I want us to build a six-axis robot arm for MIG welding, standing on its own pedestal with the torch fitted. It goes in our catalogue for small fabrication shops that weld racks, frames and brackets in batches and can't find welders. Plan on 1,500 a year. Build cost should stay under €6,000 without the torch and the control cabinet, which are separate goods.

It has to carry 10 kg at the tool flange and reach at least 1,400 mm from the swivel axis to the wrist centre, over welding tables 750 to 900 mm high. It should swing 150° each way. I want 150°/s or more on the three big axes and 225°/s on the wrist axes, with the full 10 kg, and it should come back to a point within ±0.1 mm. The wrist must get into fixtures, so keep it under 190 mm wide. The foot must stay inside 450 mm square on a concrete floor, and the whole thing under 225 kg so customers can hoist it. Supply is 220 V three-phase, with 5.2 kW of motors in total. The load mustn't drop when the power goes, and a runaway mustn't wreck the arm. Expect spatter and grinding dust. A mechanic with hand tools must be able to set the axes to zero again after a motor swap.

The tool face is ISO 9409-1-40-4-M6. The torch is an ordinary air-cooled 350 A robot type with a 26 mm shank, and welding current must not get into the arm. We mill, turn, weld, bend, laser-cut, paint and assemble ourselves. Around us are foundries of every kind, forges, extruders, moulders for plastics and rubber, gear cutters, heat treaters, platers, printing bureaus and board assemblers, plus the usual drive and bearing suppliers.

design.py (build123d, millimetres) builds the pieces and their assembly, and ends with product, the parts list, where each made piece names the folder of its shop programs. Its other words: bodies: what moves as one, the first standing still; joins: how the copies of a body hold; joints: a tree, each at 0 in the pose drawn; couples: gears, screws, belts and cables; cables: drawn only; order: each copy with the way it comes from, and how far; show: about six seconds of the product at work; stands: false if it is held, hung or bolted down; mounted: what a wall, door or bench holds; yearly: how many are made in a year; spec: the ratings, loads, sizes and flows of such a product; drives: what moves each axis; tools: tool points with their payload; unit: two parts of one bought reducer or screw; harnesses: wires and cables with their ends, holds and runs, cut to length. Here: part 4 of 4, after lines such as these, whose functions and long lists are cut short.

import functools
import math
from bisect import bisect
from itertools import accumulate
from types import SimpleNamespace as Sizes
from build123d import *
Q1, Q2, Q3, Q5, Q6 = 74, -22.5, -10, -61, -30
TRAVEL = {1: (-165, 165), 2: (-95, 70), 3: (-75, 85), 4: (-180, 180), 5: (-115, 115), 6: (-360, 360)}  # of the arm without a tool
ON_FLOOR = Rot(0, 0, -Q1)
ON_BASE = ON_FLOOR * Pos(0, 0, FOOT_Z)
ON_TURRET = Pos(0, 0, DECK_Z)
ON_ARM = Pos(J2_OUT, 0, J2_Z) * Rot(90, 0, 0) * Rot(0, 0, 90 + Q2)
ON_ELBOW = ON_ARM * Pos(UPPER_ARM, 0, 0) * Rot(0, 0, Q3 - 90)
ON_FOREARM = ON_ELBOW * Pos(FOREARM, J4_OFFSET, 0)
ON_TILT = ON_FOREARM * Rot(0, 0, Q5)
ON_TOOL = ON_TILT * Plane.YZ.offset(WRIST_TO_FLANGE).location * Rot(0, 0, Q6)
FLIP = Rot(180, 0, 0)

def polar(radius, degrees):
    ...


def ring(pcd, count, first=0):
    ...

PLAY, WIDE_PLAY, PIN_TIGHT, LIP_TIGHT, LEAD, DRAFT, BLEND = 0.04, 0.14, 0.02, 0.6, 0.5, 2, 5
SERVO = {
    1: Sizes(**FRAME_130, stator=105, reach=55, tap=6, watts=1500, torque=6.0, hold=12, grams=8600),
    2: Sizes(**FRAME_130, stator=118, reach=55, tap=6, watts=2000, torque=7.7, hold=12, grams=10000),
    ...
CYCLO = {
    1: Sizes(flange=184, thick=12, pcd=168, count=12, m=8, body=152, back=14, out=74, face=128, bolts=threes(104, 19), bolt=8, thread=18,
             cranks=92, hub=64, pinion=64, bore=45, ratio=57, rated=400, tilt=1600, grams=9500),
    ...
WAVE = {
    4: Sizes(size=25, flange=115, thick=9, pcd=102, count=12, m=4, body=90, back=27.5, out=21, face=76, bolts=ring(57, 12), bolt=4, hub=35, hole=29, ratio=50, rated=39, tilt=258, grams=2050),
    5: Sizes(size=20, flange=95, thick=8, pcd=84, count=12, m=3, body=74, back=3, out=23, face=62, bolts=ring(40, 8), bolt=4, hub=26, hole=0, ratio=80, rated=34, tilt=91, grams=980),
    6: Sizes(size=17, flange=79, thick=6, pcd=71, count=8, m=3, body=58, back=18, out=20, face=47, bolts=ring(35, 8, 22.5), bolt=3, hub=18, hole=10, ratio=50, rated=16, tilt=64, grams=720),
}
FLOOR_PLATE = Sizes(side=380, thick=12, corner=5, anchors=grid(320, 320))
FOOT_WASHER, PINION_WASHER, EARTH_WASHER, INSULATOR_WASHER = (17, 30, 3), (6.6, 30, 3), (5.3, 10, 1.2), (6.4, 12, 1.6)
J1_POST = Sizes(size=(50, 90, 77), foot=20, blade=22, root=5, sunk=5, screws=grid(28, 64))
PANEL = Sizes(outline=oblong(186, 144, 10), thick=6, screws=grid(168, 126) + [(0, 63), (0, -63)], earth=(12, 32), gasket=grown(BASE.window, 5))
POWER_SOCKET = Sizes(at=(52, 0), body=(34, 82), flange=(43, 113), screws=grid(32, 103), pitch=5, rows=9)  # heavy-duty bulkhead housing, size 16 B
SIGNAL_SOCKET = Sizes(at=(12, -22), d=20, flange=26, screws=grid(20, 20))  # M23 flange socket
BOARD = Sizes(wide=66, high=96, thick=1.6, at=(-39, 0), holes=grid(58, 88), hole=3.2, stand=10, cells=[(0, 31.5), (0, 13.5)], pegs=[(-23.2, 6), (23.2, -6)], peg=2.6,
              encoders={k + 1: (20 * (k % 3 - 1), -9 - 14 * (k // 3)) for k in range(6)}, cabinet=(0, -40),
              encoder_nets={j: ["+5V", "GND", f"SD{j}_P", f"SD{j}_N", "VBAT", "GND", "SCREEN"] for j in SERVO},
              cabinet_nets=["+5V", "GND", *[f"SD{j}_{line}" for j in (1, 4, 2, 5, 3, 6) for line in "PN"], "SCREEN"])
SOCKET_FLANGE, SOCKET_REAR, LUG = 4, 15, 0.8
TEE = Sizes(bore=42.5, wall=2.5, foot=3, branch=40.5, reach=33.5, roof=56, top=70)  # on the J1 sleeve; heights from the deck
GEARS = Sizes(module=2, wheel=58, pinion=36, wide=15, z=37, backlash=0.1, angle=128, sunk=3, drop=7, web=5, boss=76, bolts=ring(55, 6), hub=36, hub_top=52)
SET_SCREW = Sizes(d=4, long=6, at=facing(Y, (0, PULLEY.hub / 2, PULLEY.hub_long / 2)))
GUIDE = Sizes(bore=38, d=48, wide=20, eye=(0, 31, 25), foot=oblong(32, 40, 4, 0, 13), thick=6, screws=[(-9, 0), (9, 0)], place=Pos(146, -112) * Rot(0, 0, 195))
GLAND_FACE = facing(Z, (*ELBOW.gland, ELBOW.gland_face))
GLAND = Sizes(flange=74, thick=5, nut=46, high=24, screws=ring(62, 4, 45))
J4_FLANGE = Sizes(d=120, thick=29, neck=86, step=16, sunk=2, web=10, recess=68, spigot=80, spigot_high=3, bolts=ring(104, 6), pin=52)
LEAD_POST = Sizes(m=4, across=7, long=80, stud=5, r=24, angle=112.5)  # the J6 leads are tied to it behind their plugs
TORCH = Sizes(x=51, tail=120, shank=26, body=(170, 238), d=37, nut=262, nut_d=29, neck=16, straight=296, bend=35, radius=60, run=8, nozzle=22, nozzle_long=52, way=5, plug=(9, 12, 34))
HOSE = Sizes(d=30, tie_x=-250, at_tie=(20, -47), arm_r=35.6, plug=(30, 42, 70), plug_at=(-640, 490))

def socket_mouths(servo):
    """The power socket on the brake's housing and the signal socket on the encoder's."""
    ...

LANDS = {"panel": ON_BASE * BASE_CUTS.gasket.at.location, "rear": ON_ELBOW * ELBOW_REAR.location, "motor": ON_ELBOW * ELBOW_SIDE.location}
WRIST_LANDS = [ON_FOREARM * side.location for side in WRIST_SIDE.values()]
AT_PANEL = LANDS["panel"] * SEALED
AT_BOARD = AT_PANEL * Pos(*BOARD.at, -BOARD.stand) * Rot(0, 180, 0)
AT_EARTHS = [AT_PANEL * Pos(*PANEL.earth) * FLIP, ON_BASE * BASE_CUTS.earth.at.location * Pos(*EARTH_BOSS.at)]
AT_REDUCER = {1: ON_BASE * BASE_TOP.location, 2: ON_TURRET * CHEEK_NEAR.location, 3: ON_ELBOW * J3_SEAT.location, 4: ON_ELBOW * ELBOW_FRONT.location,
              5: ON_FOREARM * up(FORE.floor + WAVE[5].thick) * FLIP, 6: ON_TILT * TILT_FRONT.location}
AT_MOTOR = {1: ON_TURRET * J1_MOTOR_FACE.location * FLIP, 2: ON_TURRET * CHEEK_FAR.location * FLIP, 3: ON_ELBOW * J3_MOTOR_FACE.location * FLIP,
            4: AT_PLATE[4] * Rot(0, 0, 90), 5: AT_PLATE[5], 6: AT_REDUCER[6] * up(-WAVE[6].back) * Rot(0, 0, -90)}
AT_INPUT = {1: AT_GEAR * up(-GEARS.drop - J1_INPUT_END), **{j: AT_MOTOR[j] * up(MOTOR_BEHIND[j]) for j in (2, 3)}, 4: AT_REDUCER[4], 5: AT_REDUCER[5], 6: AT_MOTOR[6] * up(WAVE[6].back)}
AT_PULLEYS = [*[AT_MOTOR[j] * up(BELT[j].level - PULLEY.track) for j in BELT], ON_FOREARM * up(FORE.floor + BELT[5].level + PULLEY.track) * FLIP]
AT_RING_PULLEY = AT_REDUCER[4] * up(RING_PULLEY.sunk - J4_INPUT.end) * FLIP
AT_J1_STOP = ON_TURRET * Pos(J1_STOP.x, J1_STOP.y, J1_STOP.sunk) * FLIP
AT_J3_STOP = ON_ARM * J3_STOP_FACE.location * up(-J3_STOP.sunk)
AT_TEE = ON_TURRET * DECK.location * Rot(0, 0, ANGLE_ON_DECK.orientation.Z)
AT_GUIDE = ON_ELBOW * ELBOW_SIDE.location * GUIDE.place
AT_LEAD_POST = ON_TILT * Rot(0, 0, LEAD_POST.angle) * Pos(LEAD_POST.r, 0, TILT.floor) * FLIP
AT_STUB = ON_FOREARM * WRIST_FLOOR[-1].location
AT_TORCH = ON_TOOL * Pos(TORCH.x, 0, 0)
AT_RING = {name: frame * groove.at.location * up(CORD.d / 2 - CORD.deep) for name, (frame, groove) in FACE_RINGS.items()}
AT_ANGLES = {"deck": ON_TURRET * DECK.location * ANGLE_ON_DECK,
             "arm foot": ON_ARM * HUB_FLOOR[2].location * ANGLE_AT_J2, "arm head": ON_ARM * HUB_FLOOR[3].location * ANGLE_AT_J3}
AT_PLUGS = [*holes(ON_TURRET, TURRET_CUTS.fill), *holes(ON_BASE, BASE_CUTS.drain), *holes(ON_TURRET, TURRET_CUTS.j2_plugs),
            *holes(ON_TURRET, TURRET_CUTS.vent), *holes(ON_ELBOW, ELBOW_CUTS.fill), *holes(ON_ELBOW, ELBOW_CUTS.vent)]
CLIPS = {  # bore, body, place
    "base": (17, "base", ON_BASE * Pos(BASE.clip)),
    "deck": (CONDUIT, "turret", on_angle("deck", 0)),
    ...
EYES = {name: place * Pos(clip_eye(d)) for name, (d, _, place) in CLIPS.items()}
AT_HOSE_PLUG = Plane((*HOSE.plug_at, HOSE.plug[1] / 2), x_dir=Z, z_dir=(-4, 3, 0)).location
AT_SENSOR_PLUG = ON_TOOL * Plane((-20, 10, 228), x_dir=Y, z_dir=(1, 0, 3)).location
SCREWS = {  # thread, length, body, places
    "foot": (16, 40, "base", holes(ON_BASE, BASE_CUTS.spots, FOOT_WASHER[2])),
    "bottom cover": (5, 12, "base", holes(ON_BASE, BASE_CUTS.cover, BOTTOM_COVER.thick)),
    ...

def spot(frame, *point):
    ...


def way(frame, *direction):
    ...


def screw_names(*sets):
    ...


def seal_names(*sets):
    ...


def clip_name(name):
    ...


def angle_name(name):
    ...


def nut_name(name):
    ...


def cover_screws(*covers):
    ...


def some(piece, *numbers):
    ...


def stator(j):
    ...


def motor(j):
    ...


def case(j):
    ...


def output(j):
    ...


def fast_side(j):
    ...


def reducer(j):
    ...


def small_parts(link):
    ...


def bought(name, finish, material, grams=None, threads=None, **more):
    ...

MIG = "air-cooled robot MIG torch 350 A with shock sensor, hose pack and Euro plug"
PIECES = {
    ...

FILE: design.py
    "Torch body": bought(MIG, "brass", "brass", 480), "Shock sensor": bought(MIG, "chrome", "aluminium", 220), "Swan neck": bought(MIG, "#3a3036 paint", "copper", 110),
    "Gas nozzle": bought(MIG, "copper", "copper", 80),
    "Torch cable plug": bought("Euro central plug of the torch's hose pack", "black plastic", "PA6", 150), "Sensor plug": bought("two-pole plug of the shock sensor", "white plastic", "PA6", 5),
    "Cable tie": bought("cable tie 4.8 x 370", "black plastic", "PA6", flexible=True),
}

# Cranks and discs go with their carrier, though they turn and orbit in it
LINKS = {
    "base": ["Base-1"],
    "turret": ["Turret-1", "J1 output plate-1", "J1 cable sleeve-1", "J1 stop buffer-1", "J2 stop block-1", "J2 stop buffer-1", "J2 input seal-1", *some("Grease plug", 1, 3, 4, 5),
               "Conduit tee-1", "J1 output O-ring-1", "Turret O-ring-1", "J1 motor O-ring-1", "J1 sleeve O-ring-1", *output(1), *stator(1), *stator(2), *case(2)],
    "upper arm": ["Upper arm-1", "J3 stop buffer-1", "J2 output O-ring-1", "J3 output O-ring-1", *output(2), *output(3)],
    "elbow": ["Elbow housing-1", "J3 input seal-1", "Conduit gland-1", "Elbow rear cover-1", "Elbow motor cover-1", "J4 motor plate-1", "J4 belt-1", "Collar-1", "Hose guide-1",
              "Rear gasket-1", "Side gasket-1", *cover_screws("rear", "motor"), *some("Grease plug", 6, 7), "Belt port plug-1", *case(3), *stator(3), *stator(4), *case(4)],
    "forearm": ["Forearm-1", "J4 output flange-1", "J4 cable sleeve-1", "J5 motor plate-1", "J5 belt-1", "J5 stub axle-1", "J5 bearing inner ring-1", "Cable tie-1",
                "Dowel pin-2", "Zero plug-1", *some("Wrist cover", 1, 2), *some("Wrist gasket", 1, 2), *cover_screws("belt", "cable"), *output(4), *stator(5), *case(5)],
    "tilt body": ["Tilt body-1", "Lead post-1", "J5 bearing outer ring-1", *output(5), *stator(6), *case(6)],
    "flange": ["Tool flange-1", "Dowel pin-1", "Insulator-1", "Torch bracket-1", "Torch clamp-1", "Torch body-1", "Shock sensor-1", "Swan neck-1", "Gas nozzle-1", "Sensor plug-1",
               "Torch clamp cap-1", "J6 output O-ring-1", *some("Bracket pin", 1, 2, 3, 4), *some("Insulator washer", 1, 2, 3, 4), *output(6)],
    "J1 gear": [fast_side(1), "J1 centre gear-1", "J1 gear bearing-1"], "J1 rotor": ["J1 motor rotor-1", "Key 6x32-1", "J1 pinion-1", "Pinion washer-1"],
    "J2 rotor": ["J2 motor rotor-1", "Key 6x32-2", fast_side(2)], "J3 rotor": ["J3 motor rotor-1", "Key 6x20-1", fast_side(3)],
    "J4 input": [fast_side(4), "J4 ring pulley-1"], "J4 rotor": ["J4 motor rotor-1", "Key 5x16-1", "Pulley-1", "Set screw-1"],
    "J5 input": [fast_side(5), "Key 5x16-3", "Pulley-3", "Set screw-3"], "J5 rotor": ["J5 motor rotor-1", "Key 5x16-2", "Pulley-2", "Set screw-2"],
    "J6 rotor": ["J6 motor rotor-1", "Key 3x10-1", fast_side(6)],
}
# Hard stops meet 3 to 5 degrees past each end of J1, J2 and J3. The controller's interference check keeps the wrist off floor, pedestal and turret.
# While this torch is on, its tool data limit J5 to -90..45 and J6 to -120..120 for the hose's sake.
# With 10 kg the drives take 0.5 s to full speed.
AXES = {  # on, moves, frame, the controller's range, this pose, rated and peak N m, degrees a second
    1: ("base", "turret", AT_REDUCER[1], TRAVEL[1], Q1, 400, 1000, 190),
    2: ("turret", "upper arm", AT_REDUCER[2], TRAVEL[2], Q2, 780, 1960, 173),
    3: ("upper arm", "elbow", AT_REDUCER[3], TRAVEL[3], Q3, 225, 620, 223),
    4: ("elbow", "forearm", AT_REDUCER[4], TRAVEL[4], 0, 39, 98, 250),
    5: ("forearm", "tilt body", ON_FOREARM, TRAVEL[5], Q5, 34, 74, 270),
    6: ("tilt body", "flange", AT_REDUCER[6], TRAVEL[6], Q6, 11, 33, 336),
}
FAST = {  # on, frame
    "J1 gear": ("turret", AT_REDUCER[1]), "J1 rotor": ("turret", AT_MOTOR[1] * FLIP), "J2 rotor": ("turret", AT_MOTOR[2]), "J3 rotor": ("elbow", AT_MOTOR[3]),
    "J4 input": ("elbow", AT_REDUCER[4]), "J4 rotor": ("elbow", AT_MOTOR[4]), "J5 input": ("forearm", AT_REDUCER[5] * FLIP), "J5 rotor": ("forearm", AT_MOTOR[5]),
    "J6 rotor": ("tilt body", AT_MOTOR[6]),
}
REDUCED = {1: ("J1 gear", CYCLO[1].ratio - 1), 2: ("J2 rotor", CYCLO[2].ratio), 3: ("J3 rotor", -CYCLO[3].ratio),
           4: ("J4 input", -WAVE[4].ratio), 5: ("J5 input", -WAVE[5].ratio), 6: ("J6 rotor", -WAVE[6].ratio)}


def put(names, frame, travel=60, side=(0, 0, 1)):
    return {"put": [names] if isinstance(names, str) else names, "from": way(frame, *side), "travel": travel}


def lead_in(name, frame, *moves):
    return {"put": [name], "path": [spot(Location((0, 0, 0), frame.orientation), *move) for move in moves]}


def drive_in(*sets):
    return [put(names, SCREWS[name][3][0], SCREWS[name][1] + 4) for name in sets for names in (seal_names(name), screw_names(name)) if names]


def group(name, *steps):
    return {"group": name, "steps": list(steps)}


def close(gasket, cover, land, fixings):
    return [put(gasket, land, 120), put(cover, land, 120), put(fixings, land, 20)]


def lay_ring(name):
    return put(f"{name} O-ring-1", AT_RING[name], 20)


def fit_earth(n):
    return [put(f"Earth {part}-{n}", AT_EARTHS[n - 1]) for part in ("lock washer", "screw")]


def fit_clip(name):
    return [put(clip_name(name), CLIPS[name][2], 100), *drive_in(f"{name} clip")]


def fit_angle(name):
    return [group(f"{name} clip", {"put": [angle_name(name)]}, *fit_clip(name), put(nut_name(name), CLIPS[name][2], 30, BACK)),
            put(f"@{name} clip", AT_ANGLES[name], 90), *drive_in(f"{name} angle")]


def keyed_motor(j, key, *steps):
    return group(f"J{j} motor", {"put": motor(j)}, put(key, AT_MOTOR[j], 20, (1, 0, 0)), *steps)


def geared_motor(j, key):
    return keyed_motor(j, key, put(fast_side(j), AT_MOTOR[j]), *drive_in(f"J{j} input"))


def fit_pulley(n, side=(0, 0, 1)):
    return [put(f"Pulley-{n}", AT_PULLEYS[n - 1], 30, side), put(f"Set screw-{n}", AT_PULLEYS[n - 1] * SET_SCREW.at.location, 16)]


def belt_motor(j):
    return keyed_motor(j, f"Key 5x16-{j - 3}", put(f"J{j} motor plate-1", AT_MOTOR[j]), *drive_in(f"J{j} motor"), *fit_pulley(j - 3))


BACK = (0, 0, -1)
# Each belt goes on while its motor plate is slack in the slots. The harness clips are closed once the harness lies in them.
ORDER = [
    {"put": ["Floor plate-1"]}, put("Column-1", ON_FLOOR), put("Top plate-1", ON_FLOOR),
    *[lead_in(f"Anchor bolt-{n}", ON_FLOOR, (0, 0, 140), (*p, 0)) for n, p in enumerate(FLOOR_PLATE.anchors, 1)],
    group("base", {"put": ["Bottom cover-1"]}, put("Base-1", ON_BASE, 80), *drive_in("bottom cover")),
    put(some("Foot pin", 1, 2), ON_BASE), put("@base", ON_BASE), put(some("Foot washer", 1, 2, 3, 4), ON_BASE, 20), *drive_in("foot"),
    put("J1 sleeve seal-1", ON_BASE), *fit_earth(2), put(reducer(1), ON_BASE), *drive_in("J1 case"),
    group("J1 plate", {"put": ["J1 output plate-1"]}, lay_ring("J1 output")), put("@J1 plate", ON_TURRET), *drive_in("J1 output"), put("J1 centre gear-1", ON_TURRET), *drive_in("centre gear"),
    put("J1 gear bearing-1", ON_TURRET),
    group("turret", {"put": ["Turret-1"]}, put("J1 stop buffer-1", AT_J1_STOP), *drive_in("J1 stop"), put("J2 input seal-1", AT_MOTOR[2], 30, BACK), *map(lay_ring, ("Turret", "J1 motor", "J1 sleeve"))),
    put("@turret", ON_TURRET, 80), *drive_in("deck", "pinion room"), put("J1 cable sleeve-1", ON_TURRET, 200), *drive_in("J1 sleeve"), put("Conduit tee-1", ON_TURRET, 90),
    *[put(f"Grease plug-{n}", AT_PLUGS[n - 1], 30) for n in (1, 2, 3, 4, 5)],
    keyed_motor(1, "Key 6x32-1", put("J1 pinion-1", AT_MOTOR[1]), put("Pinion washer-1", AT_MOTOR[1]), *drive_in("pinion")), put("@J1 motor", ON_TURRET, 90), *drive_in("J1 motor"),
    put(case(2) + output(2), AT_REDUCER[2]), *drive_in("J2 case"), geared_motor(2, "Key 6x32-2"), put("@J2 motor", AT_MOTOR[2], 120, BACK), *drive_in("J2 motor"),
    put("J2 stop block-1", AT_REDUCER[2]), put("J2 stop buffer-1", AT_REDUCER[2]), *drive_in("J2 stop"),
    group("upper arm", {"put": ["Upper arm-1"]}, put("J3 stop buffer-1", AT_J3_STOP), *drive_in("J3 stop"), lay_ring("J2 output"), lay_ring("J3 output")),
    put("@upper arm", ON_ARM), *drive_in("J2 output", "J2 well"),
    group("elbow", {"put": ["Elbow housing-1"]}, put("J3 input seal-1", AT_MOTOR[3], 100, BACK), put(case(3) + output(3), ON_ELBOW, 90), *drive_in("J3 case"),
          *[put(f"Grease plug-{n}", AT_PLUGS[n - 1], 90) for n in (6, 7)], lead_in(clip_name("elbow"), ON_ELBOW, (0, 0, -40), (-30, -22, 0), (0, 0, -80)),
          group("J4 reducer", {"put": reducer(4)}, put("J4 ring pulley-1", AT_RING_PULLEY), *drive_in("ring pulley")),
          put("@J4 reducer", AT_REDUCER[4]), put("Collar-1", AT_REDUCER[4]), *drive_in("J4 case"),
          lead_in("J4 belt-1", ON_ELBOW, (-25, 0, 0), (-25, 13, 0), (-200, 0, 0)),
          belt_motor(4), put("@J4 motor", AT_MOTOR[4], 230, BACK), *drive_in("J4 jack", "J4 plate"), put("Belt port plug-1", ON_ELBOW, 30),
          group("J4 flange", {"put": ["J4 output flange-1"]}, put("Dowel pin-2", AT_REDUCER[4])), put("@J4 flange", AT_REDUCER[4]), *drive_in("J4 output"),
          put("J4 cable sleeve-1", AT_REDUCER[4], 120), *drive_in("J4 sleeve"),
          geared_motor(3, "Key 6x20-1"), put("@J3 motor", AT_MOTOR[3], 180, BACK), *drive_in("J3 motor"), put("Conduit gland-1", ON_ELBOW), *drive_in("gland")),
    put("@elbow", ON_ELBOW, 60, BACK), *drive_in("J3 output", "J3 well"),
    group("wrist", {"put": ["Forearm-1"]},
          group("tilt body", {"put": ["Tilt body-1"]}, put(["J5 bearing inner ring-1", "J5 bearing outer ring-1"], ON_TILT, 20, BACK)), put("@tilt body", ON_FOREARM, 140, (1, 0, 0)),
          group("J5 reducer", {"put": reducer(5)}, put("Key 5x16-3", AT_INPUT[5], 20, (1, 0, 0))),
          put("@J5 reducer", ON_FOREARM), *drive_in("J5 case", "J5 output"), put("J5 stub axle-1", AT_STUB), *drive_in("stub"),
          keyed_motor(6, "Key 3x10-1", put(reducer(6), AT_MOTOR[6]), *drive_in("J6 motor", "J6 input")), put("@J6 motor", AT_MOTOR[6], 130), *drive_in("J6 case"),
          put("Lead post-1", AT_LEAD_POST, 100), group("tool flange", {"put": ["Tool flange-1"]}, put("Dowel pin-1", ON_TOOL), lay_ring("J6 output")),
          put("@tool flange", ON_TOOL), *drive_in("flange"),
          belt_motor(5), put("@J5 motor", ON_FOREARM, 140), put("J5 belt-1", ON_FOREARM, 40), *fit_pulley(3, BACK), *drive_in("J5 plate"), put("Zero plug-1", ON_FOREARM, 40)),
    put("@wrist", AT_REDUCER[4]), *[lead_in(name, AT_REDUCER[4], (0, 0, 30), (*p, 0)) for name, p in zip(screw_names("forearm"), J4_FLANGE.bolts)],
    put(clip_name("base"), ON_BASE, 180, (-1, 0, 0)), *drive_in("base clip", "elbow clip"), lead_in("J1 stop post-1", ON_BASE, (0, 0, J1_POST.sunk + LEAD), (-180, 0, 0)), *drive_in("J1 post"),
    *[step for name in AT_ANGLES for step in fit_angle(name)], *[step for name in ("cheek", "J5", "J6") for step in fit_clip(name)],
    group("panel", {"put": ["Connector plate-1"]}, put(["Power socket-1", "Signal socket-1"], AT_PANEL), *drive_in("power socket", "signal socket"),
          *fit_earth(1), put(some("Standoff", 1, 2, 3, 4), AT_BOARD), put("Battery board-1", AT_BOARD), *drive_in("board")),
    *close("Panel gasket-1", "@panel", LANDS["panel"], screw_names("panel")),
    *close("Rear gasket-1", "Elbow rear cover-1", LANDS["rear"], cover_screws("rear")), *close("Side gasket-1", "Elbow motor cover-1", LANDS["motor"], cover_screws("motor")),
    *close("Wrist gasket-1", "Wrist cover-1", WRIST_LANDS[0], cover_screws("belt")), *close("Wrist gasket-2", "Wrist cover-2", WRIST_LANDS[1], cover_screws("cable")),
    put("Insulator-1", ON_TOOL), put(some("Insulator washer", 1, 2, 3, 4), ON_TOOL, 20), *drive_in("insulator"),
    group("bracket", {"put": ["Torch bracket-1"]}, put(some("Bracket pin", 1, 2), ON_TOOL, 20, BACK), put(some("Bracket pin", 3, 4), ON_TOOL, 20, (1, 0, 0))),
    put("@bracket", ON_TOOL), *drive_in("bracket"), put("Torch clamp-1", ON_TOOL, 30, (1, 0, 0)), *drive_in("clamp"),
    put(["Torch body-1", "Shock sensor-1", "Swan neck-1", "Gas nozzle-1"], ON_TOOL, 60, (1, 0, 0)), put("Torch clamp cap-1", ON_TOOL, 30, (1, 0, 0)), *drive_in("clamp cap"),
    put("Hose guide-1", AT_GUIDE), *drive_in("hose guide"), put("Torch cable plug-1", ON_FLOOR),
    put("Sensor plug-1", ON_TOOL, 40, (-1, 0, 0)), {"put": ["Cable tie-1"], "in_place": "tied"},
]

# ---------------------------------------------------------------- wiring
# The cabinet holds the six servo drives, the brake relays and the two-channel stop circuit, which opens the drives' contactors and drops the brakes.
# It also holds the protection: a 20 A breaker before the drives, which limit each motor's current, and a 2 A fuse for each brake.
# 220 V three-phase, from drive 1 to 3: 40 A contacts of the power socket, U V W of each motor; 6, 7.5 and 4.4 A, and 18, 20 and 12.5 A for seconds.
# 220 V three-phase, from drive 4 to 6: 10 A contacts of the power socket, U V W of each motor; 2.6, 1.5 and 0.9 A, three times that for seconds.
# 24 V 3 A, from the cabinet's supply through brake relay 1 to 6: power socket, a pair of wires to each brake.
# 5 V 0.5 A, from the drives' encoder inputs: signal socket, battery board, one screened cable of three twisted pairs (5 V, RS-485 data, battery) to each encoder.
# 3.6 V 0.6 mA, from two lithium cells on the battery board, through a diode each and 100 ohms: the battery pair of each encoder cable.
# Earth: the socket's leading contact, a splice, and from it a screw on the connector plate, a screw in the base and each motor's frame, which bonds its link.
# No earth wire is thinner than AWG18: 0.08 ohm to the tilt body. Each encoder's screen has a contact of its own, and reaches the earthed plate through the board's standoffs.
FEEDS = {  # wire gauge, phase and brake amps, power and signal plug, amps of a power contact
    1: (16, 6, 0.8, "M23 6", "M17 7", 28), 2: (16, 7.5, 0.8, "M23 6", "M17 7", 28), 3: (18, 4.4, 0.5, "Mini-Fit 2x3", "Micro-Fit 2x4", 13),
    4: (22, 2.6, 0.3, "Mini-Fit 2x3", "Micro-Fit 2x4", 9), 5: (22, 1.5, 0.3, "Mini-Fit 2x3", "Micro-Fit 2x4", 9), 6: (22, 0.9, 0.25, "Micro-Fit 2x3", "DF11 2x4", 5)}
PAIRS = ("red", "black", "blue", "violet", "orange", "brown", "grey")  # the last is the sleeve on the screen's drain wire
# Under the elbow's rear cover the wrist unplugs, to change the J4 belt or the forearm; the axes are then set to their zero marks again.
WRIST_PLUGS = {"wrist power": ("Micro-Fit 2x6", (20, 114, 0)), "wrist signal": ("DF11 2x7", (20, 101, 0))}
AT_GLAND = ON_ELBOW * GLAND_FACE.location
AT_POWER, AT_SIGNAL = (AT_PANEL * Pos(*s.at, PANEL.thick - SOCKET_REAR) * FLIP for s in (POWER_SOCKET, SIGNAL_SOCKET))


def motor_plug(j, which):
    mouth = AT_MOTOR[j] * socket_mouths(SERVO[j])[which].location
    angled = {"exit": way(mouth, 0, -1, 0), "row": way(mouth, 1, 0, 0)} if SERVO[j].socket else {"fitted_in_place": True, "row": way(mouth, 0, 1, 0)}
    return {"on": stator(j)[1 + which], "by": FEEDS[j][3 + which], "at": spot(mouth), "out": way(mouth), **angled, **({} if which else {"amps": FEEDS[j][5]})}


def six_pins(plug, first=1):
    return [f"{plug}.{first + k}" for k in range(6)]


def socket_pins(j):
    """Where a motor's phases, earth and brake pair start in the base."""
    phases = [f"heavy.{3 * j - k}" if j < 4 else f"light.{3 * j + 3 - k}" for k in (2, 1, 0)]
    return [*phases, "earths.1", f"light.{2 * j - 1}", f"light.{2 * j}"]


def socket_contacts(count, across, first_row, amps):
    """Turned crimp contacts, in plain rows"""
    s = POWER_SOCKET
    places = [spot(AT_POWER, s.pitch * (k % across - (across - 1) / 2), s.rows * (k // across + first_row), 0) for k in range(count)]
    return {"on": "Power socket-1", "by": "ferrule", "amps": amps, "at": spot(AT_POWER, 0, s.rows * (first_row + 1.5), 0), "out": way(AT_POWER), "pins": {str(n): p for n, p in enumerate(places, 1)}}


def power_wires(j, starts, ends):
    gauge, amps, brake, *_ = FEEDS[j]
    lines = [(f"U{j}", gauge, "red", amps), (f"V{j}", gauge, "white", amps), (f"W{j}", gauge, "black", amps), ("PE", min(gauge, 18), "green-yellow", 0),
             (f"BRAKE{j}", 24, "yellow", brake), ("0V", 24, "blue", brake)]
    return [[net, start, end, f"AWG{awg} PTFE flex 600 V {colour}", load] for (net, awg, colour, load), start, end in zip(lines, starts, ends)]

def encoder_cable(j, start, end):
    """start, end: a plug, and the axis that has its first pins."""
    return {"kind": "7x0.08 screened robot cable", "d": 4.3, "from": start[0], "to": end[0],
            "cores": [[net, *[str(len(PAIRS) * (j - first) + pin) for _, first in (start, end)], colour, 0.08] for pin, (net, colour) in enumerate(zip(BOARD.encoder_nets[j], PAIRS), 1)]}


def motor_plugs(*axes):
    return {f"{name} {j}": motor_plug(j, which) for j in axes for which, name in enumerate(("motor", "encoder"))}


def wrist_plugs(other, side):
    return {name: {"by": plug, "body": "elbow", "at": spot(ON_ELBOW, *at), "out": way(ON_ELBOW, side, 0, 0), "row": way(ON_ELBOW), "mates": f"{other}.{name}"} for name, (plug, at) in WRIST_PLUGS.items()}


def earth_ring(n, *out):
    return {"on": f"Earth screw-{n}", "by": "ring M5", "at": spot(AT_EARTHS[n - 1], 0, 0, EARTH_WASHER[2]), "out": way(AT_PANEL, *out), "row": way(AT_EARTHS[n - 1])}


def clipped(*names):
    return {name: {"by": clip_name(name), "at": spot(EYES[name]), "along": way(EYES[name], 1, 0, 0),
                   "after": screw_names(f"{name} angle" if name in AT_ANGLES else f"{name} clip")[-1]} for name in names}


def led(frame, *points):
    return [spot(frame, *point) for point in points]


def breakout(frame, point, along):
    return {"at": spot(frame, *point), "along": way(frame, *along)}


def covered(cover, *via):
    return {"via": list(via), "cover": cover}


HARNESSES = [
    {"name": "Arm harness", "after": screw_names("forearm")[-1],
     "ends": {"heavy": socket_contacts(10, 3, 0.5, 40), "light": socket_contacts(21, 6, -3.5, 10),  # the last heavy contact is the frame's leading earth
              "earth": earth_ring(1, 0, -1, 0), "base earth": earth_ring(2, 1, 0, 0), "earths": {"by": "splice", "at": spot(ON_BASE, -240, 0, 24), "along": way(ON_BASE, 1, 0, 0)},
              **{f"board {j}": {"board": "Battery board-1", "ref": f"J{j}", "keyed": "numbered sleeves"} for j in SERVO},
              **motor_plugs(1, 2, 3, 4), **wrist_plugs("Wrist harness", -1)},
     "holds": {**clipped("base", "deck", "cheek", "arm foot", "arm head"),
               "gland": {"by": "Conduit gland-1", "at": spot(AT_GLAND, 0, 0, GLAND.high / 2), "along": way(AT_GLAND)},
               "tee": {"by": "Conduit tee-1", "at": spot(AT_TEE, 0, 0, TEE.top - 6), "along": way(AT_TEE)}, "panel": breakout(EYES["base"], (-20, 0, 0), (1, 0, 0)),
               "shoulder": breakout(ON_TURRET, (125, 85, 100), (0.3, 1, -0.3)),
               "J3": breakout(ON_ELBOW, (60, 85, -30), (0, -1, -0.6))},
     "runs": [["earth", 190, "panel"], ["base earth", 190, "panel"], ["earths", 75, "panel"], ["heavy", 175, "panel"], ["light", 175, "panel"],
              *[[f"board {j}", 150, "panel"] for j in SERVO], ["panel", 20, "base"],
              # Between the base's clip and the tee the wires lie loose and greased, so each takes the twist of J1 by itself.
              ["base", 455, *led(ON_BASE, (-60, 14, 60)), *led(ON_TURRET, (-4, 6, -110), (-4, 6, 70)), "tee"],
              covered("conduit 12", "tee", 193, *led(ON_TURRET, (4, 10, 170), (22, 42, 200), (58, 50, 192)), "cheek", 76, "shoulder"),
              *[covered("sleeve", "shoulder", long, end) for end, long in (("motor 1", 175), ("encoder 1", 215), ("motor 2", 145), ("encoder 2", 190))],
              ["base", 470, *led(ON_BASE, (-55, 10, 52)), *led(ON_TURRET, (4, -6, -110), (2, -3, 60)), "deck"],
              covered("grey conduit 20", "deck", 335, *led(ON_TURRET, (68, -108, 98), (112, -156, 118), (145, -155, 180)), "arm foot",
                      615, *led(ON_ARM, (130, 26, 104), (300, 38, 108), (480, 36, 110), (545, 25, 114), (590, 15, 121)), "arm head",
                      265, *led(ON_ELBOW, (5, 35, 180), (42, 98, 160)), "gland"),
              ["gland", 130, "J3", 135, "motor 3"], ["J3", 155, "encoder 3"], ["gland", 175, "motor 4"], ["gland", 205, "encoder 4"],
              *[["gland", 180, *led(ON_ELBOW, (25, y, 46), (-24, y, 24)), name] for name, (_, (_, y, _)) in WRIST_PLUGS.items()]],
     "wires": [*[wire for j in SERVO for wire in power_wires(j, socket_pins(j), six_pins(f"motor {j}") if j < 5 else six_pins("wrist power", 6 * (j - 5) + 1))],
               *[["PE", "earths.1", end, "AWG14 PTFE flex 600 V green-yellow"] for end in ("heavy.10", "earth.1", "base earth.1")]],
     "cables": [encoder_cable(j, (f"board {j}", j), (f"encoder {j}", j) if j < 5 else ("wrist signal", 5)) for j in SERVO]},
    {"name": "Wrist harness", "after": screw_names("forearm")[-1],
     "ends": {**wrist_plugs("Arm harness", 1), **motor_plugs(5, 6),
              "jacket": {"by": "strip", "body": "forearm", "at": spot(EYES["J6"], 12, 0, 0), "along": way(EYES["J6"], 1, 0, 0)}},
     "holds": {**clipped("elbow", "J5", "J6"), "fork": breakout(EYES["elbow"], (24, 0, 0), (-1, 0, 0)),
               **{name: {"tie": "Lead post-1", "at": spot(AT_LEAD_POST, *polar(6, angle), LEAD_POST.long - back), "along": way(AT_LEAD_POST)}
                  for name, angle, back in (("power tie", 120, 4), ("signal tie", 180, 9))}},
     "runs": [["wrist power", 50, "fork"], ["wrist signal", 51, "fork"], ["fork", 24, "elbow"],
              *[["elbow", 583, *led(ON_FOREARM, (-560, 4 * side, 0), (-480, 4 * side, 0), (-270, 8 * side, 0), (-215, 18 * side, -3), (-170, 34 * side, -10), (-128, 42 * side, -22), (-92, 34 * side, -42)), name]
                for name, side in (("J5", -1), ("J6", 1))],
              ["J5", 60, "motor 5"], ["J5", 95, *led(ON_FOREARM, (-44, -22, -58), (-42, -6, -62), (-62, 0, -55)), "encoder 5"],
              ["J6", 120, *led(ON_FOREARM, (-35, 34, -62), (0, 38, -72)), "power tie", 36, "motor 6"], ["J6", 12, "jacket"],
              covered("twisted", "jacket", 110, *led(ON_FOREARM, (-30, 12, -64), (-8, -6, -72)), "signal tie", 31, "encoder 6")],
     "wires": [*[wire for j in (5, 6) for wire in power_wires(j, six_pins("wrist power", 6 * (j - 5) + 1), six_pins(f"motor {j}"))],
               *[[net, f"jacket.{pin}", f"encoder 6.{pin}", f"AWG28 PTFE flex {colour}", 0.08] for pin, (net, colour) in enumerate(zip(BOARD.encoder_nets[6], PAIRS), 1)]],
     "cables": [encoder_cable(j, ("wrist signal", 5), (end, j)) for j, end in ((5, "encoder 5"), (6, "jacket"))]},
    {"name": "Signal link", "after": screw_names("board")[-1],
     "ends": {"board": {"board": "Battery board-1", "ref": "J7"},
              "socket": {"on": "Signal socket-1", "by": "solder", "at": spot(AT_SIGNAL), "out": way(AT_SIGNAL),
                         "pins": {str(pin): spot(AT_SIGNAL, *p, 0) for pin, p in enumerate(ring(13, 11) + ring(6, 4), 1)}}},
     "runs": [covered("twisted", "board", 80, "socket")],
     "wires": [[net, f"board.{pin}", f"socket.{pin}", f"AWG26 {PAIRS[-1 if net == 'SCREEN' else pin - 1 if pin < 3 else 3 - pin % 2]}", 0.5 if pin < 3 else 0.03]
               for pin, net in enumerate(BOARD.cabinet_nets, 1)]},
]

# The torch's hose pack carries welding current, gas and wire from its Euro plug, which lies free for the feeder of the welding set, a separate good.
# The hose is tied to the forearm only. It glides through the guide on the elbow and hangs slack behind the arm, so J4 draws the 60 mm that it needs.
HOSE_WAY = [(110, -123, -25), (82, -30, -25), (62, 52, -25), (14, 98, -25), (-45, 116, -27), (-112, 104, -33), (-187, 64, -40)]
CABLES = [
    {"d": HOSE.d, "finish": "black rubber", "through": [
        ["flange", spot(AT_TORCH, 0, 0, TORCH.tail), way(AT_TORCH, *BACK)],
        *[["forearm", spot(ON_FOREARM, *here), way(ON_FOREARM, *(Vector(after) - Vector(before)))] for before, here, after in zip(HOSE_WAY, HOSE_WAY[1:], HOSE_WAY[2:])],
        ["forearm", spot(ON_FOREARM, HOSE.tie_x, *HOSE.at_tie), way(ON_FOREARM, -1, -0.4, 0)], ["forearm", spot(ON_FOREARM, -370, -10, -60), way(ON_FOREARM, -1, 0, -0.2)],
        ["elbow", spot(AT_GUIDE, *GUIDE.eye), way(AT_GUIDE, 1, 0, 0)], ["elbow", spot(ON_ELBOW, 10, 132, -108), way(ON_ELBOW, -1, -0.4, 0)],
        ["elbow", spot(ON_ELBOW, -190, -10, -122), way(ON_ELBOW, -1, -1.2, -0.1)],
        ["upper arm", spot(ON_ARM, 400, 315, -155), way(ON_ARM, -1, 0.2, -0.15)], ["turret", spot(ON_TURRET, -230, 245, 270), way(ON_TURRET, -0.45, 0.25, -1)],
        ["turret", spot(ON_TURRET, -400, 335, -300), way(ON_TURRET, -0.2, 0.1, -1)], ["base", spot(AT_HOSE_PLUG), way(AT_HOSE_PLUG)]]},
    {"d": 9, "finish": "black rubber", "through": [
        ["flange", spot(AT_TORCH, -6, 12, TORCH.tail - 16), way(ON_TOOL, -1, 1, 1)], ["flange", spot(ON_TOOL, 8, 24, 150), way(ON_TOOL, -1, 0, 2.5)],
        ["flange", spot(AT_SENSOR_PLUG), way(ON_TOOL)]]},
]

product = {
    "name": "Six-axis welding arm, 10 kg, on its pedestal",
    "yearly": 1500,
    "pieces": PIECES,
    "bodies": {link: [*names, *small_parts(link)] for link, names in LINKS.items()},
    "joins": [["Column-1", "Floor plate-1", "weld"], ["Top plate-1", "Column-1", "weld"],  # MAG fillet welds
              # The seals' rubber cases are drawn as squeezed in their bores
              ["J1 sleeve seal-1", "Base-1", "press"], ["J2 input seal-1", "Turret-1", "press"], ["J3 input seal-1", "Elbow housing-1", "press"], ["Zero plug-1", "Forearm-1", "press"],
              ["J5 bearing outer ring-1", "Tilt body-1", "glue"], ["J5 bearing inner ring-1", "J5 stub axle-1", "glue"],  # medium retaining compound, so the bearing sets without axial load
              ["Dowel pin-1", "Tool flange-1", "press"], ["Dowel pin-2", "J4 output flange-1", "press"], *[[pin, "Torch bracket-1", "press"] for pin in some("Bracket pin", 1, 2, 3, 4)],
              ["J1 gear bearing-1", "J1 centre gear-1", "press"], *[[half, "Torch body-1", "clamp"] for half in ("Torch clamp-1", "Torch clamp cap-1")], ["Cable tie-1", "Forearm-1", "tie"],
              *[[pin, "Top plate-1", "press"] for pin in some("Foot pin", 1, 2)], ["Conduit tee-1", "J1 cable sleeve-1", "clamp"]],
    "joints": [*[{"name": f"J{j}", "type": "hinge", "on": on, "moves": moves, "at": spot(frame), "axis": way(frame), "range": [low - now, high - now]}
                 for j, (on, moves, frame, (low, high), now, *_) in AXES.items()],
               *[{"name": name, "type": "hinge", "on": on, "moves": name, "at": spot(frame), "axis": way(frame)} for name, (on, frame) in FAST.items()]],
    "couples": [*[{"follows": fast, "drive": f"J{j}", "ratio": ratio, "between": [fast_side(j), output(j)[0]], "unit": True} for j, (fast, ratio) in REDUCED.items()],
                {"follows": "J1 rotor", "drive": "J1 gear", "ratio": -GEARS.wheel / GEARS.pinion, "between": ["J1 pinion-1", "J1 centre gear-1"]},
                {"follows": "J4 rotor", "drive": "J4 input", "between": ["Pulley-1", "J4 ring pulley-1"], "belt": "J4 belt-1"},
                {"follows": "J5 rotor", "drive": "J5 input", "between": ["Pulley-2", "Pulley-3"], "belt": "J5 belt-1"}],
    "drives": [{"joint": f"J{j}", "by": [f"J{j} motor stator-1", f"J{j} motor rotor-1"], "rated": rated, "peak": peak, "speed": speed, "brake": True}
               for j, (*_, rated, peak, speed) in AXES.items()],
    "tools": [{"on": "Tool flange-1", "at": spot(ON_TOOL), "payload_kg": 10}],
    "harnesses": HARNESSES,
    "cables": CABLES,
    "order": ORDER,
    "show": [{"move": {"J1": -9, "J2": -3, "J3": 4, "J5": -1, "J6": -9}, "seconds": 1.4, "steady": True},
             {"move": {"J2": 18, "J3": 6, "J5": -20}, "seconds": 0.7},
             {"move": {"J1": -95, "J4": 30, "J6": 60}, "seconds": 1},
             {"move": {"J2": -4, "J3": 2, "J5": 5}, "seconds": 0.7},
             {"move": {"J1": -83, "J4": 22, "J6": 75}, "seconds": 1.4, "steady": True},
             {"move": {"J1": 72, "J2": 22, "J3": 25, "J4": 0, "J5": -15, "J6": 0}, "seconds": 1.5},
             {"move": {"J1": 0, "J2": 0, "J3": 0, "J5": 0}, "seconds": 1}],
    "stands": False,
    "mounted": ["Floor plate-1", *some("Anchor bolt", 1, 2, 3, 4)],
    "spec": {"grams": 202000, "volts": 220, "watts": 5200, "mates": [["Tool flange-1", "PCD 40"]]},
}
